Small workshops and training centres load fixtures, pass light parts between machines and mark out work with a pen, with the same motion all day. They need a small six-axis industrial robot arm for this. It stands behind a guard fence, so nobody is within its reach while it runs.

An existing cabinet feeds the arm. It has six 220 V servo drives of up to 4.2 A each and a 24 V brake supply. The arm must hold its load when power fails, and still know its position when power returns. Tools need two 4 mm air lines at the forearm. Nothing may hang loose along the arm where it can catch on a fixture. A 9 mm fibre-tip pen must fit the tool face.

Axes are counted from the base.

| Need | Target or limit |
|---|---|
| Payload | 5 kg, its centre up to 100 mm in front of the tool face, on its axis |
| Reach, second axis to wrist centre | 700 mm, ±5 mm |
| Repeatability | ±0.1 mm |
| Speed, axes 1 and 2 / 3 to 5 / 6 | at least 200 / 300 / 500°/s |
| Travel, axes 1 to 6 | 300°, 150°, 150°, 320°, 200°, 600° in all |
| Run-away at full speed with payload | axes 1 to 3 each caught by a mechanical stop at both ends; parts of the stop may be spoilt |
| Mass | at most 65 kg |
| Stand | top 350 × 300 mm, four M12 on a 216 mm square; plugs may overhang |
| Tool face | ISO 9409-1-31.5-4-M5 |
| Surroundings | dry, indoors, no wash-down |
| Volume | 600 a year |

# The design

**What 5 kg at full stretch asks**

The worst case is the whole arm level, with the load's centre 100 mm out. From J2 that centre is 345 + 350 + 169 + 100 = 964 mm away, so the payload alone asks 49 N × 0.964 m = 47 N m. With the links I estimate 142 N m at J2 and 60 N m at J3. At J5 the payload asks 49 × 0.269 = 13.2 N m, and about 15.7 with the wrist itself. J4 sees the same 15.7 when the wrist is bent square. J1 carries no gravity load.

**Layout**

1. **Two nearly equal links.** The upper arm is 345 mm. The forearm is 350 mm long and offset 55 mm, so it measures √(350² + 55²) = 354 mm. Together they reach 699 mm.

2. **Forks at shoulder, elbow and wrist.** One-sided links are slimmer, but each reducer's bearing would then take all the tilting alone. A fork adds an idle bearing opposite the reducer. At elbow and wrist it also gives each side one job: belts near, cables far, each under its own cover.

3. **A bolted far cheek at the shoulder.** A one-piece fork would be stiffer. But the arm's root with its reducer measures 148 mm over, and the cheeks stand 122.5 mm apart, so it could not go in. The far cheek slides onto two dowels and returns to the same place.

**Drives**

4. **Strain-wave reducers throughout.** A planetary gearbox with 3 arcminutes of play would let the wrist move 0.6 mm at 700 mm, three times the 0.2 mm band allowed.

5. **Motors sized by the load.** The motor figures below are motor torque × ratio × 0.7. The lower of motor and reducer counts.

| Axis | Motor, total ratio | Needs, N m | Motor / reducer give, N m |
|---|---|---|---|
| J1 | 750 W, 100:1 | acceleration only | 167 / 118 |
| J2 | 750 W, 100:1 | 142 | 167 / 178 |
| J3 | 400 W, 80:1 | 60 | 71 / 63 |
| J4 | 200 W, 80:1 | 15.7 | 36 / 25 |
| J5 | 100 W, 80:1 | 15.7 | 17.9 / 22 |
| J6 | 100 W, 50:1 | none on axis | 11.2 / 5.4 |

   A 400 W motor at J2 gives only 89 N m. A 50:1 reducer at J5 would be faster but gives 11.2 N m. Every motor has a spring brake and an absolute encoder. Two lithium cells in the base keep the turn counts.

6. **Belts where the centre must stay free.** J1, J3, J4 and J5 have hollow reducers with the motor alongside. A motor on the J3 axis would either stand out from the ear or fill the elbow, where the harness enters. Beside the axis, it also sits about 140 mm nearer the shoulder. J2 and J6 have their motors on the axis. The J2 motor there adds no gravity load, and it comes out through the far pivot.

**Links and skins**

7. **Seven sand castings in A356-T6.** Welded boxes would need stress relief before their bearing seats are bored. Die casting cannot core these closed shapes, and 600 a year does not justify its tools. Walls are mostly 6 to 8 mm, with 1° of draft and 2 mm left on machined faces. Each reducer's output is centred in a register 2 mm deep, before any screw is tightened.

8. **Moulded ABS covers, 2.5 mm thick.** Flanged steel sleeves take the screw force, so the plastic does not creep and the foam gasket is squeezed to 1 mm. The names on the forearm's covers are printed polycarbonate films, 0.2 mm thick; adhesive would not hold on untreated polypropylene. A stiff panel of 102 × 236 mm would stand up to 16 mm free of the rounded covers at its square corners, where a fixture can catch, and would hide the screws. The film is cut 15 mm inside the cover's outline, so it stays on the flat face and 1.5 mm clear of the screws' recesses, and the near cover comes off for the J5 belt with its film on.

**Ends of travel**

9. **J1.** A lug on the turret meets a padded S355 finger on the base. The drive's peak gives 304 N m / 0.136 m = 2.2 kN. At the finger's root that is 2,235 × 47.5 / (20 × 12² / 6) = about 220 MPa, which it survives, as 20 mm S355 yields at 345 MPa. A run-away bends it, and it is replaced.

10. **J2 and J3.** J2 has a C45 dog on two 12 mm legs. Bored for their M5 screws, they keep 88 mm² each, so an estimated 14 kN blow shears them at 14,000 / (2 × 88) = 80 MPa, against about 175 MPa at yield. J3 has a 10 mm pin in 42CrMo4 that crushes a nylon buffer. J5 has a like pin of 8 mm.

**Cables and air**

11. **Everything runs inside.** The harness rises through J1, passes behind the J2 motor, enters the elbow by its idle pivot and twists in the hollow J4. Coils give it 875 mm free at J1 and 485 mm at J4. That is 170° / 0.875 = 194°/m and 180° / 0.485 = 371°/m, if the coils share the twist. Two 4 mm hoses follow it to the forearm.

**Making**

- Castings: foot, registers and bearing seats milled and bored, then painted.
- Turned: pivots, carriers, wrist nose, tool flange and stop pins; reducer pulleys from toothed bar.
- Laser cut: motor plates, closing plates, brackets, and the blanks of stop block and zeroing post.
- Bought: motors, reducers, bearings, belts, motor pulleys, connectors, fittings, printed films, screws.

**Assembly and service**

1. Fit post, stop and J1 reducer to the base, then the J1 motor from below with its belt hung on its pulley.
2. Bolt on the turret, lay the harness through it and close the deck.
3. Bolt the upper arm to the near cheek, slide on the far cheek, and put the J2 motor in through the pivot.
4. Hold the elbow between the ears and push its reducer in from the near side. Fit the idle pivot, and only then tighten the reducer's carrier.
5. Add the J4 drive, band and forearm. Hang the wrist as the elbow was hung.
6. Fit the base's floor, connector plate and cells. Set J1 to J3 with a 6 mm gauge pin and J4 to J6 by engraved marks. Close the covers.

Belt motors sit on slotted plates with 3 mm of travel. Without its motor or belt an axis has no brake, so prop the arm first. To change the J1 or J4 belt, the harness is unplugged and drawn back.

**Check against the brief**

| Target | Verdict |
|---|---|
| Payload | Joint torques suffice at rest by estimate, but J3's isn't shown: with only 5 % in hand, its links must be weighed, and lightened or the reducer enlarged if it falls short; the reducers' life in all-day use is to be worked out; heating in duty and the tilting load on the reducers' bearings are to be tested |
| Reach | Met: 699 mm |
| Repeatability | To be tested |
| Speed | Motors turn fast enough for 237, 267, 370, 337, 375 and 588°/s; all need less than 5000 rpm or just that. Torque at speed isn't shown: lifting at full stretch at 300°/s, J3 asks 60 × 5.24 / 0.7 = 449 W of 400 W, and J5 15.7 × 5.24 / 0.7 = 118 W of 100 W, so the motors' overload curves must cover the cycle, or J3 and J5 need larger ones |
| Travel | Met on J1, J2 and J4 to J6: 340°, 178°, 360°, 240°, 720°; J3 has 166° at worst, and its longer buffer has yet to be shown to leave 150° of that |
| Run-away stops | J1, J2 and J3 upward to be tested; J3 downward missed |
| Mass | Estimated 53 kg; to be weighed |
| Stand | Met: foot 300 × 260 mm, four 14 mm holes on 216 mm |
| Tool face, pen | Face met: ISO pattern, four M5 on 31.5 mm. Pen open: the clamp holder's 9.0 mm bore leaves a full 9 mm pen no play, and must be widened |
| Cabinet | Met: largest motor 4.2 A, 220 V; 24 V brakes |
| Power failure | Brakes and battery-backed encoders provided; holding to be tested |
| Air, nothing loose | Met: two 4 mm lines and all cables inside; the name films lie flat on their covers |
| Surroundings | Met for dry rooms; no ingress rating claimed |
| Volume | 600 a year suits the processes; not costed |

**Weak spots: all stay open**

- Folded down, the forearm meets the shoulder before the J3 buffer. The controller must fence J3 at 75°, or 66° with J4 turned. The nylon buffer at that end must be longer, so that it stops the pin before the forearm touches, and the fence must then move ahead of it; its length has to be worked out from its crush in a run-away, for which the travel leaves 166 − 150 = 16°. This buffer is not in the model that follows yet, and the arm is not released without it.
- J4 has no stop, so only the controller protects the harness there. One must be added, for which the brief leaves 360 − 320 = 40°.
- If the stretches on the axes took all the twist, it would reach about 1,000°/m. The harness is a wear part and needs a cycling trial. Its cables must first be found rated for J4's 371°/m, or that coil lengthened.
- The J1 motor and belt come out only downwards, so the arm must leave its stand for them unless the stand is open there, which the buyer has yet to tell us.
- The first elbow castings need an X-ray for voids in the web.
- The mounting sizes of all six reducers must be confirmed before patterns are cut.

design.py (build123d, millimetres) builds the pieces and their assembly, and ends with product, the parts list, where each made piece names the folder of its shop programs. Its other words: bodies: what moves as one, the first standing still; joins: how the copies of a body hold; joints: a tree, each at 0 in the pose drawn; couples: gears, screws, belts and cables; order: each copy with the way it comes from, and how far; show: about six seconds of the product at work; stands: false if it is held, hung or bolted down; mounted: what a wall, door or bench holds; carries: the load of its use; yearly: how many are made in a year; spec: the ratings, loads, sizes and flows of such a product; drives: what moves each axis; tools: tool points with their payload; harnesses: wires and cables with their ends, holds and runs, cut to length. Part 1 of 4:

FILE: design.py
"""Six-axis industrial arm, 5 kg payload and 700 mm reach, holding a pen.

Each link has a frame on its own joint: y lies along J2, J3 and J5, and z along the link.
Belts run on the near side (-y), the harness on the far side (+y).
"""
import math
from collections import defaultdict
from dataclasses import dataclass
from functools import cache
from typing import NamedTuple

from build123d import *


NEAR, FAR = Vector(0, -1, 0), Vector(0, 1, 0)
FRONT, BACK = Vector(-1, 0, 0), Vector(1, 0, 0)
DOWN, UP = Vector(0, 0, -1), Vector(0, 0, 1)
ON = (Align.CENTER, Align.CENTER, Align.MIN)

# ---- Axes and pose
SHOULDER_Z, ARM_LENGTH, ELBOW_OFFSET, FOREARM_LENGTH = 445, 345, 55, 350
J2_POSE, J3_POSE = 32, 37  # forward of upright; forearm below square to the upper arm
J5_POSE = 90 - J2_POSE - J3_POSE  # the pen stands plumb
J1_RANGE, J4_RANGE, J5_RANGE, J6_RANGE = 170, 180, 120, 360
J2_FORWARD, J2_BACK, J3_DOWN, J3_UP = 98, 80, 80, 100

# ---- Shop standards
DRAFT = 1  # castings part on y = 0
BLEND = 3  # radius in the inside corners of castings
STOCK = 2  # left on cast faces that are machined
LEAD = 0.5  # lead-in chamfer
EDGE_BREAK = 0.3  # the mill takes it off the open edges of the castings' cut faces, which are drawn square
PLAY = 0.04  # comes off a spigot that slides into an H7 bore
WIDE_PLAY = 0.1  # the same, for plastics, and where the bore is over 100 and is milled
GRIP = 0.02  # unit of interference: it goes onto a pressed bush, and comes off a bearing's seat
FLOAT = 0.5  # end play of an idle bearing on its pivot; the reducer alone locates the link
COVER_WALL, COVER_SEAT, COVER_BLEND, SCALLOP_D = 2.5, 3, 0.8, 11
FOAM_T, GASKET, REBATE_W = 1.5, 1, 4.5  # foam gaskets, free and squeezed
SLEEVE_D, SLEEVE_FLANGE, GASKET_BOSS = 6.5, (9, 0.8), 6.6  # a flanged steel sleeve takes each cover screw's force and sets the squeeze
PITCH = {3: 0.5, 4: 0.7, 5: 0.8, 6: 1, 8: 1.25, 10: 1}  # M10 is the fine thread of the air fittings
CLEAR = {3: 3.4, 4: 4.5, 5: 5.5, 6: 6.6, 8: 9}
HEAD_D = {3: 5.5, 4: 7, 5: 8.5, 6: 10, 8: 13}
HEX_KEY = {3: 2.5, 4: 3, 5: 4, 6: 5, 8: 6}
WASHER_M8 = (24, 2)  # ISO 7093: outside, thickness
END_DISCS = {5: (20, 4), 3: (14, 2.5)}  # by their screw: outside, thickness; each covers its hub by 3 all round
GAUGE_D, BUSH_T = 6, 2  # the pin that sets J1, J2 and J3 to zero, and the head of its bushes
TICK_W, TICK_L, TICK_DEPTH = 1.5, 7, 1  # the marks that J4, J5 and J6 are set by

# ---- Base. An outline is a row of circles (x, z, radius) with a line drawn taut round them; a negative radius is hollow.
BASE_R, BASE_H, BASE_WALL = 117, 260, 8
FOOT, FOOT_H, FOOT_PITCH, FOOT_HOLE, FOOT_DOWEL = 260, 20, 216, 14, 8  # foot for four M12 and two dowels
DECK_Z, DECK_T, DECK_D = 238, 12, 156  # seat of the J1 reducer
BOX_X, BOX_HALF, BOX_H, BOX_EDGE = 170, 84, 208, 24
SIDE_AT, SIDE_Y, SIDE_PLATE, SIDE_WINDOW = (118, 104), 93, (92, 128), ((78, 92), 6)
SIDE_SCREWS, BOARD_SCREWS = (78, 114), (64, 60)
REAR_Z, REAR_PLATE, REAR_WINDOW, REAR_SCREWS = 112, (160, 168), ((136, 140), 12), (148, 154)
SHEET, REAR_T, FLOOR_T = 2, 5, 5
FLOOR_R, FLOOR_Z, FLOOR_PCD = 122, 8, 231  # plate that closes the foot
# The skirt's lug meets a padded finger on the box. The finger bears the drive's peak, 2.3 kN, unharmed; in a run-away (79 J) it bends 12 mm at 6 kN, and is replaced.
STOP_R, STOP_W, STOP_FOOT, STOP_SUNK, STOP_PITCH = 136, 20, (72, 12), 4, 50  # foot: length and height, and how deep it lies in its pocket
STOP_ROOT, STOP_TIP, STOP_H, STOP_BLEND, STOP_PAD = 12, 8, 78, 8, (20, 24, 8)  # thickness of the finger at both ends, its height and root radius
BOARD, BOARD_T, BOARD_CORNER, STANDOFF_L, CELL_POST_L = (72, 70), 1.6, 2, 10, 12
BOARD_PLUGS = {"J1": (17, -21), "J2": (26, -21), "J3": (25, 21)}  # two cells, and the encoders
CELL_D, CELL_L, CLIP_T, CLIP_REACH = 14.5, 50, 1.2, 15
AIR_INLETS = [(57, 80), (57, 105)]
BASE_EARTH, TURRET_EARTH, EARTH_BOSS, LUG_T = (150, -52, 56), (-52, 76, -86), 7, 1
PLATE_EARTH, OUTSIDE_EARTH = (BOX_X, 52, 150), (BOX_X, 60, 13)
PAD_Z, PAD, PAD_T = BOX_H + 1, (124, -42, 172, 52), 19  # milled pad on the box, for stop and post, and the roof under it
POST_AT, POST_T, POST_W, POST_H, J1_GAUGE_Z = (163, 20), 10, 14, 68, 268  # zeroing post on the box
POST_FOOT, POST_SCREWS, POST_DOWELS, POST_DOWEL, POST_NOTCH = (60, 6), 32, 50, (5, 14), 13  # its foot, on two screws and two dowels


class Gland(NamedTuple):
    d: int
    thread: float
    spanner: float
    height: float
    hexagon: float
    neck: float
    seal: float
    cables: tuple
    grams: tuple


class Connector(NamedTuple):
    y: float
    z: float
    length: float
    height: float
    screws: tuple
    gland_z: float
    gland: Gland


HOOD_W, SOCKET_H, SOCKET_FLANGE, INSERT_DEPTH = 43, 24, 4, 10
SIGNAL = Connector(-36, 115, 73, 76, (32, 83), 19, Gland(20, 7, 24, 24, 5.8, 20.5, 16.9, (7, 13), (27.6, 1.5, 18)))  # heavy-duty housing, size 10B
POWER = Connector(14, 112, 120, 92, (32, 130), -4, Gland(25, 8, 29, 27, 6.5, 25.2, 21.2, (10, 17), (43.6, 2.4, 26.9)))  # size 24B

# ---- Turret, about J2
SKIRT_R, SKIRT_Z, SKIRT_WALL = 121, BASE_H + 1 - SHOULDER_Z, 8
CROWN_Z, BRIM_Z, SILL_Z = -123, -131, -116  # middle and edge of the deck; ledge under the covers
TURRET_FLOOR, SPLIT_Z, CEILING_Z = -172, -170, -137
CHEEK_IN, CHEEK_OUT, CHEEK_R = 61, 97, 83
CHEEK = [(0, 0, CHEEK_R), (-100, -117, -24), (-98, -147, 6), (98, -147, 6), (100, -117, -24)]
CHEEK_SCREWS = [(0, 74), (-74, 0), (74, 0), (-67, -99), (67, -99)]
CHEEK_LUG, CHEEK_BUMP, LUG_IN, LUG_Y = (0, 94), (54, 72), 67, 79
SKIRT_LUG = (144, 14, 22)  # reach, width, height
LID_D, LID_T, LID_Z, LID_PCD, LID_HOLE = 112, 5, -127, 100, 84
PASSAGE_W, SUPPORT_FLOOR, SUPPORT_SEAT = 70, 73, 81
SUPPORT_SCREWS = [(x, -150) for x in (-78, -50, 50, 78)]
SUPPORT_DOWELS, SUPPORT_DOWEL = [(x, -150) for x in (-64, 64)], (8, 24)
SUPPORT_DOWEL_DEPTH, SUPPORT_SLOT = 13, 1  # one dowel locates the far cheek; the other only clocks it, in a slot with this much room each way
DOME_Y, DOME_ACROSS, DOME_ALONG, DOME_Z = 122, 180, 90, 25  # crest, its two radii, and where the second begins
OVAL_Z, OVAL, OVAL_PINS, OVAL_PIN_D = -52, (26, 14), 30, 2  # seat for a badge, and the blind holes for its two pins

# ---- Upper arm, about J2
ARM = [(0, 0, 79), (0, ARM_LENGTH, 76), (-18, 274, 40), (-115, 160, -100)]
ARM_FLANK = [(90, 88, -30), (38, 164, 58), (8, 208, 100)]  # y, z and radius of the flare from root to ears
ARM_WALL, ARM_EDGE = 7, 11
BARREL_R, BARREL_HALF, BARREL_BORE = 82, 60, 140
EAR_IN, EAR_FLOOR, EAR_OUT, ARM_COVER_Z = 58.5, 66, 88, 163
CROTCH = [(-45, 140, 10), (1, 253, -10), (110, 229, 10), (110, 460, 10), (-120, 460, 10), (-120, 140, 10)]  # its floor falls to the back, clear of the elbow's cap
ARM_SCREWS = [(0, 412), (-56, 298), (68, 298), (-16, 204), (68, 204)]
ZERO_PIN = 58  # lug and bush lie this far from J3 both ways, and line up when the forearm is square
J2_ZERO = 40  # this far forward, the arm's bush lines up with the turret's lug
HATCH_X, HATCH_Z, HATCH, HATCH_WINDOW, HATCH_SCREWS = 83, 62, (88, 60), ((56, 32), 9), (74, 46)
HORNS, HORN_R, HORN_TIE = {"barrel": ((16, 2, 77), 43), "neck": ((22, 44, 163), 30)}, 5, 9  # tip and length; cast inside, to tie the harness to

# ---- Elbow, about J3
ELBOW_HALF, ELBOW_HUB, ELBOW_EDGE, ELBOW_WALL, ELBOW_TOP = 56, 57, 12, 6, -148
ELBOW = [(-96, -160, 15), (-14, -160, 15), (16, -92, -15), (0, 0, 75), (ELBOW_TOP + 22, 53, 22), (ELBOW_TOP + 15, -64, 15), (-126, -127, -15)]
ELBOW_BOSS = [(0, 0, 66), (-2, -73, -6), (16, -92, 19), (90, -92, 10), (90, 85, 10), (-28, 85, 10), (-28, 65, -4)]  # of reducer and idle bearing; it runs into the wall
NOSE_Z, NOSE_WALL, BAND_T, BAND_SCREWS = -128, 12, 16.5, (86, 86)
CAP_FRONT, CAP_BACK = Vector(ELBOW_TOP, 0, -29), Vector(-59, 0, 75)  # ends of the cap's seam
CAP_SCREWS = [(along, y) for along in (19, 117) for y in (-46, 46)]
BLOCK_Z, BLOCK, BLOCK_PITCH = -50, (54, 18, 7), 36
PAD_HOLLOW, PAD_WALL, PAD_BOSS = ((62, 24), 11), 4.5, (4.5, 7)  # the block's pad is cored out round its screws' bosses (radius, depth), so that it freezes with the wall
ELBOW_WEB, J4_LEDGE = -14.5, -65  # inner face of the wall on the J3 output; seat of the J4 motor plate
J4_LEDGE_T = 7  # with its stock, half as thick again as the wall that feeds it
ELBOW_HORN = (-10, 10, 40)  # its tip; the J4 motor's leads are tied to it, clear of the harness's coil
HUB_INSIDE, BELT_HOLE, BELT_HOLE_D = 42, (-66, ELBOW_HALF, -94), 40  # the hole lets two fingers in to the J4 belt

# ---- Forearm, about J5
FORK_R, FORK_IN, FORK_FLOOR, FORK_OUT, FORK_COVER_Y, FORK_WALL = 56, 41.5, 50, 76, 92, 6
FORK = [(0, 0, FORK_R), (FORK_R - 45, 153, 45), (45 - FORK_R, 153, 45)]
FORK_SCREWS = [(x, z) for x in (-48.5, 48.5) for z in (2, 74, 146)]
GAP_Z, ROOT_Z, ROOT_INSIDE, ACCESS_D, J5_LEDGE = 96, 205, 192, 56, 65.5
FITTING_Z, FITTING_Y = 168, 15
FILM_INSET, FILM_T = 15, 0.2  # the name film stays on the fork cover's flat face, inside the scallops of its screws

# ---- Wrist, about J5: z, depth, width and corner radius of its sections
WRIST = [(0, 108, 79, 5), (-48, 106, 79, 7), (-64, 104, 79, 14), (-80, 101, 82, 27), (-98, 98, 93, 43), (-114, 96, 96, 47)]
WRIST_ROOM, WRIST_THROAT = [(-51, 94, 68, 8), (-80, 90, 71, 22), (-98, 87, 81, 37)], 52
WRIST_HALF, WRIST_HUB, WRIST_WEB, WRIST_END = 40, 48, -18, -110
NOSE_D, NOSE_TIP_D, NOSE_L, NOSE_SPIGOT, NOSE_WEB = 96, 82, 50, 80, 6
NOSE_RELIEF = 0.3  # the nose bears on its spigot's end alone, under its screws; its shoulder stands clear of the wrist
FLANGE_D, FLANGE_T = 72, 6
ISO_PCD, ISO_SPIGOT, ISO_RECESS, ISO_DOWEL, ISO_RISE = 31.5, 40, 20, 5, 3  # ISO 9409-1-31.5-4-M5
HOLDER_T, HOLDER_BOSS, HOLDER_L, CLAMP_Z, PEN_D, PEN_L = 8, 16, 27, 20, 9, 162


# ---- Drives
class Motor(NamedTuple):
    watts: int
    torque: float
    amps: float
    frame: float
    corner: float
    pilot: float
    pcd: float
    screw: int
    flange: float
    shaft: float
    shaft_l: float
    key: tuple
    end_screw: int
    case_l: float
    brake_l: float
    encoder_l: float
    encoder_d: float
    grams: int

    @property
    def length(self):
        return self.case_l + self.brake_l + self.encoder_l


MOTOR_750 = Motor(750, 2.39, 4.2, 80, 104, 70, 90, 5, 8, 19, 35, (6, 20), 8, 70, 26, 20, 56, 2900)
MOTOR_400 = Motor(400, 1.27, 2.6, 60, 80, 50, 70, 4, 7, 14, 30, (5, 16), 5, 70, 26, 20, 52, 1600)
MOTOR_200 = Motor(200, 0.64, 1.5, 60, 80, 50, 70, 4, 7, 14, 30, (5, 16), 5, 50, 26, 20, 52, 1200)
MOTOR_100 = Motor(100, 0.32, 1.1, 40, 54, 30, 46, 3, 5, 8, 20, (3, 10), 3, 52, 22, 20, 36, 620)
SHAFT_SHOULDER, PILOT_H = 3.5, 2.5


class Hollow(NamedTuple):
    """Hollow-shaft strain wave unit; its flange seats on z = 0 and its output looks up."""
    size: int
    ratio: int
    rated: float
    od: float
    flange: float
    pcd: float
    screw: int
    body: float
    depth: float
    out_z: float
    length: float
    bore: float
    shaft: float
    out_d: float
    out_pcd: float
    out_n: int
    out_screw: int
    in_d: float
    in_pcd: float
    in_screw: int
    grams: tuple

    @property
    def in_z(self):
        return self.out_z + 1 - self.length


J1_UNIT = Hollow(32, 80, 118, 147, 11, 132, 5, 115, 32.5, 25, 65.5, 36, 44, 97, 72, 12, 5, 54, 45, 4, (3060, 900, 400))
J3_UNIT = Hollow(25, 80, 63, 115, 9, 102, 4, 90, 27.5, 21, 55.5, 29, 35, 76, 57, 12, 4, 42, 35.5, 3, (1428, 420, 200))
J4_UNIT = Hollow(20, 50, 25, 95, 8, 84, 3, 74, 25.5, 19, 51.5, 21, 26, 62, 46, 8, 4, 34, 27.5, 3, (938, 276, 120))
J5_UNIT = Hollow(17, 80, 22, 84, 7, 74, 3, 64, 28.5, 20, 56.5, 19, 24, 54, 40, 12, 3, 32, 25.5, 3, (680, 200, 120))
FLANGE_SCREWS, INPUT_SCREWS, OUTPUT_PILOT, REGISTER = 12, 6, 3, 2  # an output's pilot sits REGISTER deep in an H7 bore of its link
RELIEF = 3  # comes onto the diameter of what turns in a pocket
J3_SEAT, J5_SEAT = 46.5, 44.5  # reducer flanges, from the middle plane


class Cup(NamedTuple):
    """Housed cup strain wave unit, its mounting sizes guessed; its output face is z = 0 and its motor stands above."""
    size: int
    ratio: int
    rated: float
    od: float
    pcd: float
    n: int
    screw: int
    body: float
    front: float
    back: float
    recess: float
    motor_z: float
    teeth_d: float
    floor: float
    race: float
    lip: float
    out_d: float
    out_pcd: float
    out_screw: int
    out_depth: float
    o_ring: float
    grams: tuple


J2_UNIT = Cup(32, 100, 178, 138, 125, 12, 6, 113, 45, 57, 104, 69, 81.3, 19, 80, 3, 80, 62, 8, 14, 108, (1850, 950, 400))  # high-torque series, as CSG-32
J6_UNIT = Cup(14, 50, 5.4, 70, 63.5, 8, 3, 56, 27, 34, 40, 40, 35.6, 14, 38, 7, 54, 47, 3, 6, 52, (300, 180, 40))
CUP_OUT_SCREWS, J2_FACE = 8, 88
# The clamp ring stays on the J2 reducer. Motor, adapter and wave generator come out as one, through its bore and the pivot's; a flat clears the harness.
CLAMP_T, CLAMP_BORE, ADAPTER_D, ADAPTER_FLAT, ADAPTER_SCREWS, ADAPTER_SEAT = 3.5, 81, 108, 43, (92, 26), 5
O_RING_CORD, PILOT_CORD, SQUEEZED = 1.5, 1, 0.8  # O-rings keep the grease in, at the unit's flange and at the motor's pilot


class Belt(NamedTuple):
    """HTD belt stage, and the pulley that it turns on the reducer."""
    pitch: int
    width: int
    teeth: int
    driven: int
    driver: int
    recess: float
    web: float
    hub: float

    @property
    def face(self):
        return self.width + 2

    def radius(self, teeth):
        return teeth * self.pitch / math.tau

    @property
    def centres(self):
        big, small = self.radius(self.driven), self.radius(self.driver)
        free = self.teeth * self.pitch - math.pi * (big + small)
        return (free + math.sqrt(free ** 2 - 8 * (big - small) ** 2)) / 4


J1_BELT, J3_BELT = Belt(5, 15, 66, 40, 32, 3, 6, 0), Belt(5, 15, 92, 34, 34, 2, 6.5, 0)
J4_BELT, J5_BELT = Belt(3, 9, 75, 48, 30, 3, 6.5, 11), Belt(3, 9, 128, 44, 44, 6, 5, 0)


class Tooth(NamedTuple):
    """HTD form: the belt's land and back from its pitch line; the pulley groove's depth and its radii at root and tip."""
    land: float
    back: float
    depth: float
    root: float
    tip: float


HTD, HTD_FLANK = {5: Tooth(0.57, 1.17, 2.16, 1.56, 0.48), 3: Tooth(0.38, 0.8, 1.28, 0.91, 0.3)}, 7
J3_MOTOR_X = 26
J3_MOTOR_Z = ARM_LENGTH - math.sqrt(J3_BELT.centres ** 2 - J3_MOTOR_X ** 2)
J4_MOTOR_X = -ELBOW_OFFSET - J4_BELT.centres


class MotorPlate(NamedTuple):
    """Slotted plate about the motor's shaft; the slots run at slot_angle, along the belt."""
    motor: Motor
    thickness: float
    outline: list
    slots: list
    screw: int
    slot_angle: float


SLOT_TRAVEL = 3
J1_PLATE = MotorPlate(MOTOR_750, 8, [(-36, -53, 7), (1, -53, 7), (36, -35, 7), (36, 35, 7), (1, 53, 7), (-36, 53, 7)], [(x, y) for x in (-29, -5) for y in (-49, 49)], 6, 0)
J3_PLATE = MotorPlate(MOTOR_400, 5, [(-25, -25, 6), (25, -25, 6), (25, 64, 6), (-25, 64, 6)], [(x, y) for x in (-12, 20) for y in (39, 61)], 4, 100)
J4_PLATE = MotorPlate(MOTOR_200, 5, [(-26, -26, 4), (1, -37, 4.5), (22, -37, 4.5), (26, -26, 4), (26, 26, 4), (22, 37, 4.5), (1, 37, 4.5), (-26, 26, 4)],
                      [(x, y) for x in (5, 18) for y in (-35, 35)], 4, 0)
J5_PLATE = MotorPlate(MOTOR_100, 5, [(-31, -17, 6), (31, -17, 6), (31, 17, 6), (-31, 17, 6)], [(x, y) for x in (-30, 30) for y in (-13, 13)], 4, 90)


class Ring(NamedTuple):
    """Flange of a reducer carrier or an idle pivot."""
    od: float
    thickness: float
    pcd: float
    n: int
    screw: int
    start: float


J3_CARRIER, J5_CARRIER = Ring(133, 6, 125, 6, 4, 0), Ring(99, 6, 92, 4, 4, 45)
J3_FLAT, J5_FLAT = 60, 42.5  # flats that clear the bosses of the cover screws
J2_PIVOT, J3_PIVOT, J5_PIVOT = Ring(162, 3.5, 151, 8, 4, 22.5), Ring(97, 5, 85, 6, 4, 0), Ring(74, 4, 64, 6, 4, 0)
J2_BEARING, J3_BEARING, J5_BEARING = (120, 136, 8), (65, 85, 10), (50, 65, 7)
J3_PIVOT_D, J5_PIVOT_D, PIVOT_WALL = 70, 54, 4


class Stop(NamedTuple):
    """A steel pin or dog, d wide and span long, that runs in a groove of the next link; it meets a buffer overrun degrees past each of the controller's limits."""
    d: int
    span: int
    seat: float
    radius: float
    angle: float
    depth: float
    overrun: float
    buffer: float
    buffer_t: float

    @property
    def width(self):
        return self.d + 2

    def degrees(self, length):
        return math.degrees(length / self.radius)


J2_STOP = Stop(12, 56, 7, 70, 90, 20, 1.5, 46, 12)  # a run-away (100 J) squeezes its buffer by 19 mm, at 14 kN
J3_STOP = Stop(10, 10, 24.5, 57, 45, 11, 1, 44, 9)
J5_STOP = Stop(8, 8, 20, 44, 45, 7, 0.5, 11, 6)  # 3.9 J: 3 mm, at 3 kN
DOG_LEGS, DOG_H, DOG_SEAT = 30, 20.5, 14  # degrees between the J2 dog's legs, which stand between the reducer's screws; its height, and that of its screws' seats
PIN_FLANGE, PIN_FLAT = Ring(26, 4, 19, 2, 4, 0), 7  # the J3 and J5 pins slide into their seats, and are screwed down by this flange


class Tube(NamedTuple):
    """Keeps the harness off a spinning input shaft."""
    outside: float
    bore: float
    spigot: float
    flange: float
    pcd: float
    length: float


J1_TUBE, J4_TUBE, TUBE_FLANGE_T = Tube(34, 30, 38, 62, 51, 93), Tube(19.5, 17, 22, 38, 30, 90), 2
BRACKET_W, BRACKET_T, BRACKET_FOOT, BRACKET_H, BRACKET_HOLES, BRACKET_BEND, TIE_H = 14, 2, 27, 26, (12.5, 22), 3, 23
BRIDGE_SPAN, BRIDGE_POST, BRIDGE_SEAT, BRIDGE_TIE = 96, 120, 6.5, 20  # carries the harness over the back of the J2 motor


# ======== Drawing aids
def at(point, out, x=None):
    """A place at the point with its z along out."""
    out = Vector(out)
    return Location(Plane(Vector(point), x_dir=x or (FAR if abs(out.X) > 0.5 else BACK), z_dir=out))


def spot(place, *point):
    return (place * Pos(*point)).position


def way(place, direction):
    return spot(place, *direction) - place.position


def ring(centre, out, pcd, count, start=0):
    return [spot(at(centre, out) * Rot(0, 0, start + 360 * k / count), pcd / 2, 0, 0) for k in range(count)]


def corners(size, centre=(0, 0)):
    return [(centre[0] + i * size[0] / 2, centre[1] + j * size[1] / 2) for i, j in ((-1, -1), (1, -1), (1, 1), (-1, 1))]


def about_y(radius, angle, y=0.0):
    """The point at this angle from +x toward +z."""
    return Vector(radius, y, 0).rotate(Axis.Y, -angle)


def on_side(y, points):
    return [Vector(x, y, z) for x, z in points]


def on_place(place, points):
    return [spot(place, x, y, 0) for x, y in points]


def side(y):
    """The plane across the arm at y; sketches on it read (x, z)."""
    return Plane.XZ.offset(-y)


def drafted_by(depth):
    return abs(depth) * math.tan(math.radians(DRAFT))


def oblong(x0, y0, x1, y1, r):
    return [(x0 + r, y0 + r, r), (x1 - r, y0 + r, r), (x1 - r, y1 - r, r), (x0 + r, y1 - r, r)]


def panel(size, r, centre=(0, 0)):
    low, _, high, _ = corners(size, centre)
    return oblong(*low, *high, r)


def outline(circles, inset=0.0):
    """The face inside a line drawn taut, anticlockwise, round circles (x, y, radius), less inset all round."""
    if len(circles) == 1:
        x, y, r = circles[0]
        return Face(Wire.make_circle(r - inset, Plane((x, y, 0))))
    normals = []
    for (x0, y0, r0), (x1, y1, r1) in zip(circles, circles[1:] + circles[:1]):
        heading = math.atan2(y1 - y0, x1 - x0) + math.asin((r0 - r1) / math.hypot(x1 - x0, y1 - y0))
        normals.append(heading - math.pi / 2)
    arcs = []
    for k, (x, y, r) in enumerate(circles):
        hand = math.copysign(1, r)
        sweep = hand * ((hand * (normals[k] - normals[k - 1])) % math.tau)
        rays = [Vector(math.cos(a), math.sin(a)) for a in (normals[k - 1] + sweep * t for t in (0, 0.5, 1))]
        radius = max(r - inset, 1) if r > 0 else r - inset
        centre = Vector(x, y) - rays[1] * ((radius - r + inset) / math.cos(sweep / 2) if radius > r - inset else 0)
        arcs.append([centre + ray * radius for ray in rays])
    edges = []
    for arc, following in zip(arcs, arcs[1:] + arcs[:1]):
        edges += [Edge.make_three_point_arc(*arc), Edge.make_line(arc[2], following[0])]
    return Face(Wire(edges))


def prism(circles, plane, low, high, inset=0.0):
    return Solid.extrude(plane.offset(low) * outline(circles, inset), plane.z_dir * (high - low))


def across(circles, y0, y1, inset=0.0):
    return prism(circles, Plane.XZ, -max(y0, y1), -min(y0, y1), inset)


def tapered(circles, plane, levels, inset=0.0, lean=1):
    """A prism through these levels of the plane, with draft away from the plane; lean -1 widens it."""
    return Solid.make_loft([(plane.offset(h) * outline(circles, inset + lean * drafted_by(h))).outer_wire() for h in levels], ruled=True)


def drafted(circles, y0, y1, inset=0.0):
    """A side outline carried from y0 to y1, with draft from the parting."""
    return tapered(circles, Plane.XZ, sorted({-y0, -y1} | ({0} if y0 * y1 < 0 else set())), inset)


def flank_edges(shape):
    """The edges round both flanks of a drafted body."""
    return [e for e in shape.edges() if min(abs((e @ 0).Y), abs((e @ 1).Y)) > 1 and (e @ 0).Y * (e @ 1).Y > 0]


def pillow(circles, y0, y1, edge, inset=0.0):
    body = drafted(circles, y0, y1, inset)
    return body.fillet(edge, flank_edges(body))


def pad(circles, place, inset=0.0):
    """A low cast pad with sloping sides, which is milled down to place."""
    return tapered(circles, Plane(place), (-2 * STOCK, STOCK), inset, lean=20)


def softened(solid, radius):
    """The prism with the edges of both its ends rounded."""
    ends = [f for f in solid.faces() if len(f.edges()) != 4 and f.geom_type == GeomType.PLANE]
    return solid.fillet(radius, [e for f in ends for e in f.edges()])


def creases(solid, hollow=True):
    """The sharp inside corners of a solid, or its sharp outside ones."""
    normals = defaultdict(list)
    for face in solid.faces():
        for edge in face.edges():
            normals[edge].append(face.normal_at(edge @ 0.5))
    return [edge for edge, (first, *others) in normals.items() for second in others
            if first.dot(second) < 0.9 and solid.is_inside(edge @ 0.5 + (first - second).normalized() * 0.05) == hollow]


def chamfered(section):
    """Corners (diameter, z) or (diameter, z, chamfer) as plain points (radius, z)."""
    points = [Vector(c[0] / 2, c[1]) for c in section]
    plain = []
    for k, corner in enumerate(section):
        neighbours = (points[k - 1], points[(k + 1) % len(points)])
        plain += [points[k] + (n - points[k]).normalized() * corner[2] for n in neighbours] if len(corner) > 2 else [points[k]]
    return [(p.X, p.Y) for p in plain]


def turned(section):
    return Solid.revolve(Face(Wire.make_polygon([(r, 0, z) for r, z in chamfered(section)])), 360, Axis.Z)


# ======== Machined features: each is cut here and programmed from the same figures
@dataclass
class Holes:
    """Drilled holes that begin at spots on a face looking along out."""
    name: str
    spots: list
    out: Vector
    d: float
    depth: float
    through: bool = False
    tapped: bool = False
    reamed: bool = False
    tight: bool = False  # reamed under size, for a pin that is pressed
    spotface: tuple = ()  # diameter and height cleared above the spot
    countersink: float = 0

    @property
    def size(self):
        return self.d - 1.5 * GRIP * self.tight

    @property
    def drill(self):
        return round(self.d - PITCH[self.d] + 0.01, 1) if self.tapped else self.d - 0.2 * self.reamed

    @property
    def drill_depth(self):
        return self.depth + (2 * PITCH[self.d] if self.tapped else 1.0 * self.reamed)

    def solids(self):
        mouth = [(self.countersink, 0), (self.d, (self.d - self.countersink) / 2)] if self.countersink else [(self.size, 0)]
        if self.spotface:
            mouth = [(0, self.spotface[1]), self.spotface, (self.spotface[0], 0)] + mouth
        else:
            mouth = [(0, 1), (mouth[0][0], 1)] + mouth[0 if self.countersink else 1:]
        end = [(self.size, -self.depth)]
        if self.through:
            end.append((0, -self.depth))
        else:
            end += [(self.drill, -self.depth), (self.drill, -self.drill_depth)] * (self.drill < self.d)
            end.append((0, -self.drill_depth - self.drill / 2 * math.tan(math.radians(20))))
        hole = turned(mouth + end if self.depth else mouth[:3] + [(0, 0)])
        return [at(p, self.out) * hole for p in self.spots]


def tapped(name, spots, out, size, depth=None, **more):
    return Holes(name, spots, out, size, depth or 2.5 * size, tapped=True, **more)


def cleared(name, spots, out, size, depth, **more):
    return Holes(name, spots, out, CLEAR[size], depth, through=True, **more)


def spotfaced(name, spots, out, size, height):
    """Seats for screw heads, where the holes are drilled from the other side."""
    return cleared(name, spots, out, size, 0, spotface=(math.ceil(HEAD_D[size] + 0.5), height))


@dataclass
class Bore:
    """A round seat whose floor lies at centre; a fit is H7 and has a lead-in."""
    name: str
    centre: tuple
    out: Vector
    d: float
    depth: float
    fit: bool = False
    open_d: float = 0  # the hole that is already in its floor
    line_bored: bool = False  # finished from the other side, together with the seat opposite

    def solids(self):
        mouth = [(self.d, self.depth - LEAD), (self.d + 2 * LEAD, self.depth)] if self.fit else [(self.d, self.depth)]
        return [at(self.centre, self.out) * turned([(0, 0), (self.d, 0), *mouth, (0, self.depth)])]


@dataclass
class Flat:
    """A milled face: all that stands on the region, up to height, is taken off."""
    name: str
    region: Face
    out: Vector
    height: float = 5

    def solids(self):
        return [Solid.extrude(self.region, self.out * self.height)]


@dataclass
class Tick:
    """An engraved zero mark, whose floor runs from start to end."""
    name: str
    start: tuple
    end: tuple
    out: Vector
    height: float = TICK_DEPTH + 0.5

    def solids(self):
        line = Vector(self.end) - Vector(self.start)
        with BuildSketch(Plane(at(Vector(self.start) + line / 2, self.out, line))) as slot:
            SlotCenterToCenter(line.length, TICK_W)
        return [Solid.extrude(slot.sketch.face(), self.out * self.height)]


@dataclass
class Groove:
    """The arc about y that a stop pin runs in, from one of the controller's limits to the other and on to hold the buffers."""
    name: str
    y: float
    out: Vector
    stop: Stop
    start: float
    end: float

    def beyond(self, length):
        """Degrees from a limit to the place that lies length behind the buffer's face."""
        return self.stop.overrun + self.stop.degrees(self.stop.span / 2 + length)

    def path(self):
        beyond = self.beyond(self.stop.buffer - self.stop.width / 2)
        return [about_y(self.stop.radius, a, self.y) - self.out * self.stop.depth for a in (self.start - beyond, (self.start + self.end) / 2, self.end + beyond)]

    def floor(self):
        path = self.path()
        with BuildSketch(side(path[0].Y)) as slot:
            SlotArc(Edge.make_three_point_arc(*[(p.X, p.Z) for p in path]), self.stop.width)
        return slot.sketch.face()

    def buffers(self):
        """The second is the first, turned over."""
        floor = Vector(0, self.path()[0].Y, 0)
        return [at(floor, self.out, about_y(1, self.start - self.beyond(0))), at(floor + self.out * self.stop.buffer_t, -self.out, about_y(1, self.end + self.beyond(0)))]

    def solids(self):
        return [Solid.extrude(self.floor(), self.out * (self.stop.depth + 1))]


def machine(features):
    """Cuts the features from the part that is being built."""
    for feature in features:
        add(feature.solids(), mode=Mode.SUBTRACT)


def outward(edge, point):
    """The way from a screw to the nearest place on a cover's edge."""
    return (edge.outer_wire().closest_points(Vector(point))[0] - Vector(point)).normalized()


def lobe(edge, point, radius):
    """The outline of a boss or scallop that runs from a screw out through the edge."""
    beyond = Vector(point) + outward(edge, point) * 20
    return [(*point, radius), (beyond.X, beyond.Y, radius + 2)]


def opening(circles, inset, rim, screws, boss=6):
    """What a cover closes: its outline less the rim and the screw bosses."""
    with BuildSketch() as hole:
        add(outline(circles, inset + rim))
        add([outline(lobe(outline(circles), p, boss)) for p in screws], mode=Mode.SUBTRACT)
    return hole.sketch.face()


def pocket(face, y0, y1):
    """A cast pocket with its floor at y0 and its corners rounded."""
    return softened(Solid.extrude(side(y0) * Face(face.outer_wire().offset_2d(-BLEND).offset_2d(BLEND)), FAR * (y1 - y0)), BLEND - 1)


def mould_faces(skin, room, rim, edge, screws):
    """A cover's outside with its screw scallops and holes, and the room under it; rim is the plane it stands on."""
    with BuildPart() as outside:
        add(skin)
        add([tapered(lobe(edge, p, SCALLOP_D / 2), rim.offset(COVER_SEAT), (0, 60), lean=-2) for p in screws], mode=Mode.SUBTRACT)
        fillet(creases(outside.solid()), COVER_BLEND)
        add([prism([(*p, SLEEVE_D / 2 - GRIP)], rim, -GASKET, COVER_SEAT + 1) for p in screws], mode=Mode.SUBTRACT)
    with BuildPart() as inside:
        add(room)
        add([tapered(lobe(edge, p, SCALLOP_D / 2 + COVER_WALL), rim.offset(-2), (0, 70), lean=-2) for p in screws], mode=Mode.SUBTRACT)
        fillet([e for e in creases(inside.solid(), hollow=False) if rim.to_local_coords(e @ 0.5).Z > 0], COVER_BLEND)
    return outside.part, inside.part


def shell_of(outside, inside):
    with BuildPart() as cover:
        add(outside)
        add(inside, mode=Mode.SUBTRACT)
    return cover.part


def cut_sheet(face, thickness, windows=(), holes=(), features=()):
    """A flat piece on z = 0; holes are (points, diameter)."""
    with BuildPart() as sheet:
        with BuildSketch():
            add(face)
            for window in windows:
                add(window, mode=Mode.SUBTRACT)
            for points, d in holes:
                with Locations(*points):
                    Circle(d / 2, mode=Mode.SUBTRACT)
        extrude(amount=thickness)
        machine(features)
    return sheet.part


def turned_piece(section, features=()):
    with BuildPart() as piece:
        with BuildSketch(Plane.XZ):
            with BuildLine():
                Polyline(*chamfered(section), close=True)
            make_face()
        revolve(axis=Axis.Z)
        machine(features)
    return piece.part


def casting(skin, room, features):
    with BuildPart() as link:
        add(skin)
        add(room, mode=Mode.SUBTRACT)
        machine(features)
    return link.part


def output_seat(axis, unit, centre, out):
    """The register that centres a link on the pilot of a hollow unit's output."""
    return [Bore(f"{axis} register", centre, out, unit.out_d, REGISTER, True), Bore("input shaft relief", Vector(centre) - out * 2, out, unit.shaft + RELIEF, 2)]


def register_ring(unit, y):
    """The metal for a register, cast on the near side of a web."""
    high = REGISTER + STOCK
    return at((0, y, 0), NEAR) * turned([(unit.out_d - 4 * STOCK, 0), (unit.body + STOCK, 0), (unit.body, high), (unit.out_d - 2 * STOCK, high)])


def web_seat(axis, unit, y, inner_y):
    """A register opposite an idle bearing: it is bored true to a setting hole, which is reamed together with the bearing's seat."""
    return [Bore("register face", (0, y - REGISTER, 0), NEAR, unit.body + RELIEF, STOCK + 1), *output_seat(axis, unit, (0, y, 0), NEAR),
            Holes("setting hole", [Vector(0, inner_y, 0)], FAR, GAUGE_D, inner_y - y + STOCK, through=True, reamed=True)]


def bush_seat(point):
    return Holes("zeroing bush", [point], NEAR, 10, 6, reamed=True, spotface=(21, 3))


def pin_place(stop, y, z=0):
    """The seat of a stop pin's flange, in a cheek whose inside lies at y; its own y points at the joint."""
    return at(about_y(stop.radius, stop.angle, y + stop.seat) + UP * z, FAR, about_y(1, stop.angle - 90))


def pin_boss(stop, place):
    """It is cast on the cheek's floor, and runs out into the rim."""
    half = PIN_FLANGE.od / 2 + 3
    return prism(oblong(-half, -half, half, PIN_FLAT + STOCK + 1, 6), Plane(place), 4 - stop.seat, STOCK)


def pin_seat(axis, stop, place):
    return [Flat("stop pin seat", place * outline(panel((PIN_FLANGE.od + 8, 2 * PIN_FLAT + 10), 6.5, (0, 4))), FAR, STOCK + 1),
            Holes(f"{axis} stop pin", [place.position], FAR, stop.d, stop.seat, through=True, reamed=True),
            tapped("stop pin screws", [spot(place, *p) for p in flange_ring(PIN_FLANGE, (0, 0, 0), UP)], FAR, PIN_FLANGE.screw)]


def tube_taps(tube, centre, out, depth, through=False):
    return tapped("cable tube screws", ring(centre, out, tube.pcd, 2, 90), out, 3, depth, through=through)


def earth_tap(point, out, through=0, cast=True):
    """The face under the earth lug stays bare; a cast one is spot-faced."""
    return tapped("earth screw", [Vector(point)], out, 4, through or 7, through=through > 0, spotface=(2 * EARTH_BOSS + 2, STOCK + 1) if cast else ())


def bracket_taps(place, depth, through=True):
    return tapped("bracket screws", on_place(place, [(x, 0) for x in BRACKET_HOLES]), way(place, UP), 4, depth, through=through)


def seal_rebate(window, place):
    """A plate seats metal to metal, and squeezes a foam ring in this step round its window."""
    return Flat("seal rebate", place * Pos(0, 0, -GASKET) * outline(window, -REBATE_W), way(place, UP), GASKET)


def seal_ring(window):
    return cut_sheet(outline(window, 0.3 - REBATE_W), FOAM_T, [outline(window, -0.5)])


def cover_gasket(edge, guide, window, screws):
    """It is notched for the sleeves of the cover, and passes inside the screws."""
    return cut_sheet(edge, FOAM_T, [window, *[outline(lobe(guide, p, SLEEVE_D / 2 + 0.2)) for p in screws]])


# ======== Base
J1_BELT_Z = DECK_Z + J1_UNIT.in_z + J1_BELT.recess - J1_BELT.face / 2
PULLEY_RIM = 1.5


def belt_height(motor, belt):
    """From a motor's flange to the middle of its belt."""
    return motor.shaft_l + 0.5 - PULLEY_RIM - belt.face / 2


J1_MOTOR = at((J1_BELT.centres, 0, J1_BELT_Z - belt_height(MOTOR_750, J1_BELT)), UP)
J1_LEDGE = J1_MOTOR.position.Z + J1_PLATE.thickness
FLOOR = [(0, 0, FLOOR_R), (122, -48, 12), (122, 48, 12)]
REAR, STOP_SEAT, POST_SEAT = at((BOX_X, 0, REAR_Z), BACK), Vector(STOP_R, 0, PAD_Z - STOP_SUNK), Vector(*POST_AT, PAD_Z)
STOP_PLAN = panel((STOP_W, STOP_FOOT[0]), 7)
SIDES = [at(on_side(out.Y * SIDE_Y, [SIDE_AT])[0], out) for out in (NEAR, FAR)]


@cache
def base_skin():
    rear = BOX_X + STOCK + 2
    with BuildPart() as skin:
        Cylinder(BASE_R, BASE_H + 15, align=ON)
        add(pillow(oblong(0, -40, 240, BOX_H, 30), -BOX_HALF, BOX_HALF, BOX_EDGE))
        split(bisect_by=Plane.XY.offset(FOOT_H / 2))
        fillet(creases(skin.solid()), 2 * BLEND)
        add(drafted(panel((SIDE_PLATE[0] + 16, SIDE_PLATE[1] + 6), 7, (SIDE_AT[0] - 5, SIDE_AT[1])), -SIDE_Y - STOCK, SIDE_Y + STOCK))
        add(drafted(oblong(-FOOT / 2, -STOCK - 2, 260, FOOT_H + 2, 4), -FOOT / 2, FOOT / 2))
        fillet(creases(skin.solid()), BLEND)
        add(drafted(oblong(BASE_R - 12, BOX_H - 5, rear + 5, PAD_Z + STOCK + 1, 2), PAD[1], PAD[3]))
        add(prism([(-108, -108, 23), (108, -108, 23), (rear + 10, -80, 10), (rear + 10, 80, 10), (108, 108, 23), (-108, 108, 23)], Plane.XY, -10, 300), mode=Mode.INTERSECT)
        add(drafted(oblong(-150, -20, rear, BASE_H + STOCK + 2, 5), -140, 140), mode=Mode.INTERSECT)
    return skin.part


@cache
def base_room():
    bore = BASE_R - BASE_WALL
    with BuildPart() as room:
        add(softened(prism([(0, 0, bore)], Plane.XY, -30, DECK_Z - DECK_T), 6))
        add(softened(across(oblong(30, FOOT_H, BOX_X - 10, BOX_H - BASE_WALL - 1, 18), BASE_WALL - BOX_HALF, BOX_HALF - BASE_WALL), 16))
        add(softened(prism(oblong(BASE_R - 4, -STOP_PITCH / 2 - 12, BOX_X, STOP_PITCH / 2 + 12, 8), Plane.XY, PAD_Z - PAD_T, PAD_Z), BLEND), mode=Mode.SUBTRACT)
        fillet([e for e in creases(room.solid(), hollow=False) if (e @ 0.5).X > bore + 1], BLEND - 1)
        add(prism(oblong(60, -52, 122, 52, 8), Plane.XY, -20, 60))
        for hand in (-1, 1):  # ledges for the motor plate
            add(across(oblong(36, J1_LEDGE - STOCK, 77, J1_LEDGE + 12, 3), hand * 40, hand * 115), mode=Mode.SUBTRACT)
            add(across(panel(*SIDE_WINDOW, SIDE_AT), hand * 40, hand * 110))
        add(prism(panel(*REAR_WINDOW), Plane(REAR), -30, 20))
        add(prism([(*BASE_EARTH[1:], EARTH_BOSS), (BASE_EARTH[1], FOOT_H - 10, EARTH_BOSS + 1)], Plane.YZ, BASE_EARTH[0] - 12, BASE_EARTH[0] + STOCK), mode=Mode.SUBTRACT)
        add(prism([(0, 0, J1_UNIT.body / 2 - STOCK)], Plane.XY, DECK_Z - 20, DECK_Z + 10))
        add(softened(prism([(0, 0, bore)], Plane.XY, DECK_Z + STOCK, BASE_H + 25), 3))
    return room.part


BASE_FLOOR_TAPS = tapped("floor plate screws", ring((0, 0, FLOOR_Z), DOWN, FLOOR_PCD, 6, 30), DOWN, 4, 9)
BASE_MOTOR_TAPS = tapped("J1 motor plate screws", on_place(J1_MOTOR * Pos(0, 0, J1_PLATE.thickness), J1_PLATE.slots), DOWN, 6, 12, through=True)
BASE_REAR_TAPS = tapped("connector plate screws", on_place(REAR, corners(REAR_SCREWS)), BACK, 4, 9)
BASE_SIDE_TAPS = [tapped("side plate screws", on_side(out.Y * SIDE_Y, corners(SIDE_SCREWS, SIDE_AT)), out, 4, 9) for out in (NEAR, FAR)]
BASE_CUTS = [
    Flat("foot", outline(oblong(-140, -140, 185, 140, 5)), DOWN),
    Flat("floor plate recess", Plane.XY.offset(FLOOR_Z) * outline(FLOOR, -1), DOWN, FLOOR_Z),
    Flat("J1 motor ledges", Plane.XY.offset(J1_LEDGE) * outline([(35, -55, 7), (73, -55, 7), (81, -42, 7), (81, 42, 7), (73, 55, 7), (35, 55, 7)]), DOWN, 4),
    BASE_FLOOR_TAPS, BASE_MOTOR_TAPS,
    Holes("stand dowels", [Vector(-118, y, 0) for y in (-70, 70)], DOWN, FOOT_DOWEL, 12, reamed=True),
    Flat("rim", Plane.XY.offset(BASE_H) * outline([(0, 0, BASE_R + 5)]), UP),
    Bore("deck", (0, 0, DECK_Z), UP, DECK_D, 4, open_d=J1_UNIT.body - 2 * STOCK),
    Bore("J1 reducer bore", (0, 0, DECK_Z - DECK_T - 1), UP, J1_UNIT.body, DECK_T + 1, True, J1_UNIT.body - 2 * STOCK),
    tapped("J1 reducer screws", ring((0, 0, DECK_Z), UP, J1_UNIT.pcd, FLANGE_SCREWS), UP, J1_UNIT.screw, DECK_T, through=True),
    Flat("pad on the box", Plane.XY.offset(PAD_Z) * outline(oblong(PAD[0], PAD[1] - 9, PAD[2] + 12, PAD[3] + 9, 9)), UP, 4),
    Flat("stop pocket", Pos(STOP_SEAT) * outline(STOP_PLAN, -WIDE_PLAY / 2), UP, STOP_SUNK),
    tapped("stop screws", ring(STOP_SEAT, UP, STOP_PITCH, 2, 90), UP, 8, PAD_T - STOP_SUNK, through=True),
    tapped("post screws", ring(POST_SEAT, UP, POST_SCREWS, 2, 90), UP, 5, 12),
    Holes("post dowels", ring(POST_SEAT, UP, POST_DOWELS, 2, 90), UP, POST_DOWEL[0], POST_DOWEL[1] - POST_FOOT[1], reamed=True, tight=True),
    Holes("stand bolts", on_place(Location(), corners((FOOT_PITCH, FOOT_PITCH))), DOWN, FOOT_HOLE, FOOT_H + STOCK, through=True),
    *[Flat("washer seat", side(out.Y * (SIDE_Y + STOCK + 0.5)) * outline(oblong(x - 22, FOOT_H - STOCK, x + 22, FOOT_H + 18, 9)), out, FOOT / 2 - SIDE_Y)
      for out in (NEAR, FAR) for x in (-FOOT_PITCH / 2, FOOT_PITCH / 2)],
    Flat("connector face", REAR * outline(panel((220, 250), 5)), BACK),
    seal_rebate(panel(*REAR_WINDOW), REAR), BASE_REAR_TAPS, earth_tap(BASE_EARTH, BACK), tapped("outside earth screw", [Vector(OUTSIDE_EARTH)], BACK, 5, 14),
    *[Flat("side pad", side(out.Y * SIDE_Y) * outline(oblong(SIDE_AT[0] - SIDE_PLATE[0] / 2 - 0.5, 24, 182, 184, 11)), out, 4) for out in (NEAR, FAR)],
    *[seal_rebate(panel(*SIDE_WINDOW), place) for place in SIDES], *BASE_SIDE_TAPS,
]


def make_base():
    return casting(base_skin(), base_room(), BASE_CUTS)


FLOOR_BRACKETS = {"box": at((96, 24, FLOOR_T), UP, NEAR), "floor": at((30, 59, FLOOR_T), UP, (-0.8, -0.6, 0))}

FLOOR_CUTS = [bracket_taps(place, FLOOR_T) for place in FLOOR_BRACKETS.values()]


def make_floor_plate():
    return cut_sheet(outline(FLOOR), FLOOR_T, holes=[([(p.X, p.Y) for p in BASE_FLOOR_TAPS.spots], CLEAR[4])], features=FLOOR_CUTS)


def make_side_plate():
    return cut_sheet(outline(panel(SIDE_PLATE, 4)), SHEET, holes=[(corners(SIDE_SCREWS), CLEAR[4]), (corners(BOARD_SCREWS), CLEAR[3])])


def make_blank_plate():
    return cut_sheet(outline(panel(SIDE_PLATE, 4)), SHEET, holes=[(corners(SIDE_SCREWS), CLEAR[4])])


def make_side_gasket():
    return seal_ring(panel(*SIDE_WINDOW))


CONNECTOR_PLATE_CUTS = [
    tapped("socket screws", [p for c in (SIGNAL, POWER) for p in on_place(Pos(c.y, c.z - REAR_Z, REAR_T), corners(c.screws))], UP, 4, REAR_T, through=True),
    tapped("air inlets", [Vector(y, z - REAR_Z, REAR_T) for y, z in AIR_INLETS], UP, 10, REAR_T, through=True),
    earth_tap((PLATE_EARTH[1], PLATE_EARTH[2] - REAR_Z, REAR_T), UP, REAR_T, cast=False),
]


def make_connector_plate():
    windows = [outline(panel((HOOD_W - 7, c.length - 10), 3, (c.y, c.z - REAR_Z))) for c in (SIGNAL, POWER)]
    return cut_sheet(outline(panel(REAR_PLATE, 8)), REAR_T, windows, [(corners(REAR_SCREWS), CLEAR[4])], CONNECTOR_PLATE_CUTS)


def make_connector_gasket():
    return seal_ring(panel(*REAR_WINDOW))


# ======== Turret and its bolted far cheek
SHOULDER_EDGE = [(0, 0, CHEEK_R - 2), (-70, SILL_Z + 4.5, 4), (70, SILL_Z + 4.5, 4)]
SHOULDER_OPENING = opening(SHOULDER_EDGE, 0, 6, CHEEK_SCREWS)
J1_FACE = DECK_Z + J1_UNIT.out_z - SHOULDER_Z


@cache
def skirt():
    with BuildPart() as drum:
        with BuildSketch(Plane.XZ) as section:
            Polygon((0, SKIRT_Z - 6), (SKIRT_R, SKIRT_Z - 6), (SKIRT_R, BRIM_Z), (30, CROWN_Z), (0, CROWN_Z), align=None)
            fillet(section.vertices().group_by(Axis.X)[-1].sort_by(Axis.Y)[-1], 8)
        revolve(axis=Axis.Z)
    return drum.part


def cover_zone(y, z, hand=-1, lean=1):
    """All that lies outside y and above z, where a cover takes the place of the casting."""
    return tapered(oblong(-150, z, 150, 500, 2), side(hand * y), sorted((0, -hand * 40)), lean=lean)


def cheek(hand, inner):
    """One arch, with the ledge under its cover and the blend into the deck."""
    with BuildPart() as arch:
        add(drafted(CHEEK, hand * (inner - 30), hand * (SKIRT_R + 9)))
        add(prism(oblong(-inner, BRIM_Z + 2, inner, 120, 12), Plane.YZ, -120, 120), mode=Mode.SUBTRACT)
        add(turned([(0, -150), (2 * SKIRT_R, -150), (2 * SKIRT_R, SILL_Z + 1), (2 * SKIRT_R + 36, 100), (0, 100)]), mode=Mode.INTERSECT)
        add(cover_zone(CHEEK_OUT + STOCK, SILL_Z + STOCK + 0.5, hand, -1), mode=Mode.SUBTRACT)
    return arch.part


def cover_face(out):
    return Flat("cover face", side(out.Y * CHEEK_OUT) * outline(oblong(-100, SILL_Z, 100, 100, 11)), out, SKIRT_R - CHEEK_OUT + 1)


@cache
def turret_skin():
    reach, width, height = SKIRT_LUG
    with BuildPart() as skin:
        add(skirt())
        add(drafted(oblong(-reach, SKIRT_Z - height, -110, SKIRT_Z + height, 3), -width / 2, width / 2))
        add(drafted(oblong(-150, SKIRT_Z - STOCK - 2, 150, 0, 5), -130, 130), mode=Mode.INTERSECT)
        fillet(creases(skin.solid()), BLEND)
        add(cheek(-1, CHEEK_IN + 0.5))
        add(drafted([(*CHEEK_LUG, 11), (-24, 72, 6), (24, 72, 6)], -LUG_IN, -LUG_Y))
        add(drafted([(*CHEEK_BUMP, 11), (42, 56, 12)], -LUG_IN, -LUG_Y - 4))
        fillet([e for e in creases(skin.solid()) if (e @ 0.5).Z > 0], BLEND)
        fillet([e for e in creases(skin.solid()) if (e @ 0.5).Z < LID_Z], BLEND + 1)
        add(tapered(oblong(-150, SPLIT_Z + 2 * STOCK, 150, 0, 5), Plane.XZ, (-130, -STOCK - CHEEK_IN), lean=-1), mode=Mode.SUBTRACT)
    return skin.part


@cache
def turret_room():
    with BuildPart() as room:
        add(softened(prism([(0, 0, SKIRT_R - SKIRT_WALL)], Plane.XY, TURRET_FLOOR + STOCK, CEILING_Z), 5))
        for hand in (-1, 1):  # metal for the screws of the far cheek
            add(prism(panel((100, 100), 8, (hand * (50 + PASSAGE_W / 2), 86)), Plane.XY, -180, -120), mode=Mode.SUBTRACT)
        add(prism(oblong(-50, CHEEK_IN + 15, 50, 130, 2), Plane.XY, -180, -120), mode=Mode.SUBTRACT)
        add(prism([(0, 0, LID_HOLE / 2)], Plane.XY, CEILING_Z - 5, CROWN_Z + 10))
        add(softened(across(oblong(-55, -160, 55, -76, 10), -90, -CHEEK_IN - 9), 4))
        add(across(oblong(-54, SILL_Z + 8, 54, -77, 9), -110, -80))
        add(across([(0, 0, J2_UNIT.body / 2 - 1)], STOCK + REGISTER - J2_FACE, -50))
    return room.part


TURRET_BRACKET = at((-9, 69, SPLIT_Z), UP, FRONT)
TURRET_LID_TAPS = tapped("lid screws", ring((0, 0, LID_Z), UP, LID_PCD, 4, 45), UP, 4, 6.5)
TURRET_CUTS = [
    Flat("underside", Plane.XY.offset(SKIRT_Z) * outline(oblong(-150, -126, 126, 126, 5)), DOWN),
    *output_seat("J1", J1_UNIT, (0, 0, J1_FACE), DOWN),
    Bore("lid seat", (0, 0, LID_Z), UP, LID_D + 1, 6, open_d=LID_HOLE),
    Bore("seal rebate", (0, 0, LID_Z - GASKET), UP, LID_HOLE + 2 * REBATE_W, GASKET, open_d=LID_HOLE),
    Bore("screw seat", (0, 0, TURRET_FLOOR), UP, LID_HOLE - 2, 3),
    Bore("cable tube seat", (0, 0, J1_FACE + 1), UP, J1_TUBE.spigot, TURRET_FLOOR - J1_FACE - 1, True),
    tube_taps(J1_TUBE, (0, 0, TURRET_FLOOR), UP, 5),
    Flat("step for the far cheek", Plane.XY.offset(SPLIT_Z) * outline(oblong(-125, CHEEK_IN, 125, 135, 11)), UP, 46),
    cleared("J1 output screws", ring((0, 0, TURRET_FLOOR), UP, J1_UNIT.out_pcd, J1_UNIT.out_n), UP, J1_UNIT.out_screw, TURRET_FLOOR - J1_FACE),
    TURRET_LID_TAPS, bracket_taps(TURRET_BRACKET, 8, False),
    Bore("J2 reducer pocket", (0, REGISTER - J2_FACE, 0), FAR, J2_UNIT.body + 2, J2_FACE - REGISTER - CHEEK_IN),
    Bore("J2 register", (0, -J2_FACE, 0), FAR, J2_UNIT.out_d, REGISTER, True),
    Groove("J2 stop groove", -CHEEK_IN - 0.5, FAR, J2_STOP, J2_STOP.angle - J2_BACK, J2_STOP.angle + J2_FORWARD),
    tapped("far cheek screws", on_side(CHEEK_IN, SUPPORT_SCREWS), FAR, 8, 18),
    Holes("far cheek dowels", on_side(CHEEK_IN, SUPPORT_DOWELS), FAR, SUPPORT_DOWEL[0], SUPPORT_DOWEL[1] / 2, reamed=True, tight=True),
    cover_face(NEAR),
    cleared("J2 output screws", ring((0, -CHEEK_OUT, 0), NEAR, J2_UNIT.out_pcd, CUP_OUT_SCREWS), NEAR, J2_UNIT.out_screw, CHEEK_OUT - J2_FACE),
    tapped("cover screws", on_side(-CHEEK_OUT, CHEEK_SCREWS), NEAR, 4),
    Holes("J2 zeroing hole", on_side(-LUG_Y, [CHEEK_LUG]), NEAR, GAUGE_D, LUG_Y - LUG_IN, through=True, reamed=True),
    Holes("J1 zeroing hole", [Vector(SKIRT_R - 3, POST_AT[1], J1_GAUGE_Z - SHOULDER_Z)], BACK, GAUGE_D, 18, reamed=True, spotface=(9, 3)),
]


def make_turret():
    return casting(turret_skin(), turret_room(), TURRET_CUTS)


@cache
def support_skin():
    with BuildPart() as skin:
        add(skirt())
        add(cheek(1, CHEEK_IN - 2 * STOCK - 12))
        add(drafted(oblong(-150, SPLIT_Z - STOCK - 2, 150, 150, 5), CHEEK_IN - STOCK, 130), mode=Mode.INTERSECT)
        fillet(creases(skin.solid()), BLEND)
    return skin.part


@cache
def support_room():
    with BuildPart() as room:
        for top, y0, y1 in ((CEILING_Z, 40, 80), (SILL_Z - 7, 80, 130), (SILL_Z + 15, SUPPORT_FLOOR - 5, CHEEK_OUT - 5)):  # the harness rises behind the cover's rim
            add(across(oblong(-PASSAGE_W / 2 - 3, SPLIT_Z - 20, PASSAGE_W / 2 + 3, top, 6), y0, y1))
        add(prism([(0, 0, SKIRT_R - 6)], Plane.XY, -200, 0), mode=Mode.INTERSECT)
        add(pocket(SHOULDER_OPENING, SUPPORT_FLOOR, 115))
        add(across([(0, 0, J2_BEARING[1] / 2 - 5)], 40, 80))
        add(across([(*TURRET_EARTH[::2], EARTH_BOSS)], CHEEK_IN, TURRET_EARTH[1] + STOCK), mode=Mode.SUBTRACT)
    return room.part


DOWEL_SLOT = [(hand * SUPPORT_SLOT, 0, (SUPPORT_DOWEL[0] + PLAY / 2) / 2) for hand in (-1, 1)]
SUPPORT_CUTS = [
    Flat("joint face", side(CHEEK_IN) * outline(oblong(-115, -180, 115, 90, 5)), NEAR),
    Bore("bearing seat", (0, CHEEK_IN + 1 + J2_BEARING[2], 0), NEAR, J2_BEARING[1] + WIDE_PLAY, J2_BEARING[2] + 1, True, J2_BEARING[1] - 10),
    Bore("bearing shoulder", (0, SUPPORT_FLOOR + 1, 0), NEAR, J2_BEARING[1] - 5, 5, open_d=J2_BEARING[1] - 10),
    Flat("underside", Plane.XY.offset(SPLIT_Z + 0.3) * outline(oblong(-115, 55, 115, 126, 5)), DOWN),
    cover_face(FAR),
    cleared("holes for the screws", on_side(CHEEK_IN, SUPPORT_SCREWS), NEAR, 8, SUPPORT_SEAT - CHEEK_IN),
    Holes("dowel", on_side(CHEEK_IN, SUPPORT_DOWELS[:1]), NEAR, SUPPORT_DOWEL[0], SUPPORT_DOWEL_DEPTH, reamed=True, countersink=SUPPORT_DOWEL[0] + 2 * LEAD),
    Flat("dowel slot", side(CHEEK_IN + SUPPORT_DOWEL_DEPTH) * Pos(*SUPPORT_DOWELS[1]) * outline(DOWEL_SLOT), NEAR, SUPPORT_DOWEL_DEPTH),
    spotfaced("screws to the turret", on_side(SUPPORT_SEAT, SUPPORT_SCREWS), FAR, 8, 34),
    tapped("cover screws", on_side(CHEEK_OUT, CHEEK_SCREWS), FAR, 4),
    earth_tap(TURRET_EARTH, FAR),
]


def make_shoulder_support():
    return casting(support_skin(), support_room(), SUPPORT_CUTS)


def dome(inset):
    """The shoulder cover's crown: an arc that runs straight up from the skirt and then rolls over."""
    crest, axis_y = inset - DOME_Y, DOME_ALONG - DOME_Y
    fall = DOME_ACROSS - inset - math.sqrt((DOME_ACROSS - inset) ** 2 - 90 ** 2)
    with BuildPart() as crown:
        with BuildSketch(Plane.XY.offset(DOME_Z)) as section:
            with BuildLine():
                ThreePointArc((-90, crest + fall), (0, crest), (90, crest + fall))
                Polyline((90, crest + fall), (90, axis_y - 5), (-90, axis_y - 5), (-90, crest + fall))
            make_face()
        extrude(amount=160, dir=DOWN)
        revolve(section.sketch.face(), Axis((0, axis_y, DOME_Z), FRONT), 80)
    return crown.part


@cache
def shoulder_cover_faces():
    rim = side(-CHEEK_OUT - GASKET)
    with BuildPart() as skin:
        add(tapered(SHOULDER_EDGE, rim, (0, 40)))
        add(dome(0), mode=Mode.INTERSECT)
        fillet([e for e in skin.edges() if e.bounding_box().max.Y < rim.origin.Y - 1], 2)
        with BuildPart():  # the rim of the oval seat
            for grow, mode in ((0, Mode.ADD), (-4, Mode.SUBTRACT)):
                for height, lean in ((12, 3), (30, -1.5)):
                    with BuildSketch(rim.offset(height)), Locations((0, OVAL_Z)):
                        Ellipse(*[r + grow + (-lean if grow else lean) for r in OVAL])
                loft(mode=mode)
            add(dome(-1.8), mode=Mode.INTERSECT)
        with BuildPart():  # its raised floor
            with BuildSketch(rim.offset(12)), Locations((0, OVAL_Z)):
                Ellipse(*[r - 2 for r in OVAL])
            extrude(amount=20)
            add(dome(-1), mode=Mode.INTERSECT)
        add([tapered([(hand * OVAL_PINS / 2, OVAL_Z, OVAL_PIN_D / 2)], side(1.5 - DOME_Y), (0, 5), lean=-2) for hand in (-1, 1)], mode=Mode.SUBTRACT)
    with BuildPart() as room:
        add(tapered(SHOULDER_EDGE, rim.offset(-1), (0, 40), COVER_WALL))
        add(dome(COVER_WALL), mode=Mode.INTERSECT)
    return mould_faces(skin.part, room.part, rim, outline(SHOULDER_EDGE), CHEEK_SCREWS)


def make_shoulder_cover():
    return shell_of(*shoulder_cover_faces())


def make_shoulder_gasket():
    return cover_gasket(outline(SHOULDER_EDGE), outline(SHOULDER_EDGE), opening(SHOULDER_EDGE, 0, 6, CHEEK_SCREWS, GASKET_BOSS), CHEEK_SCREWS)
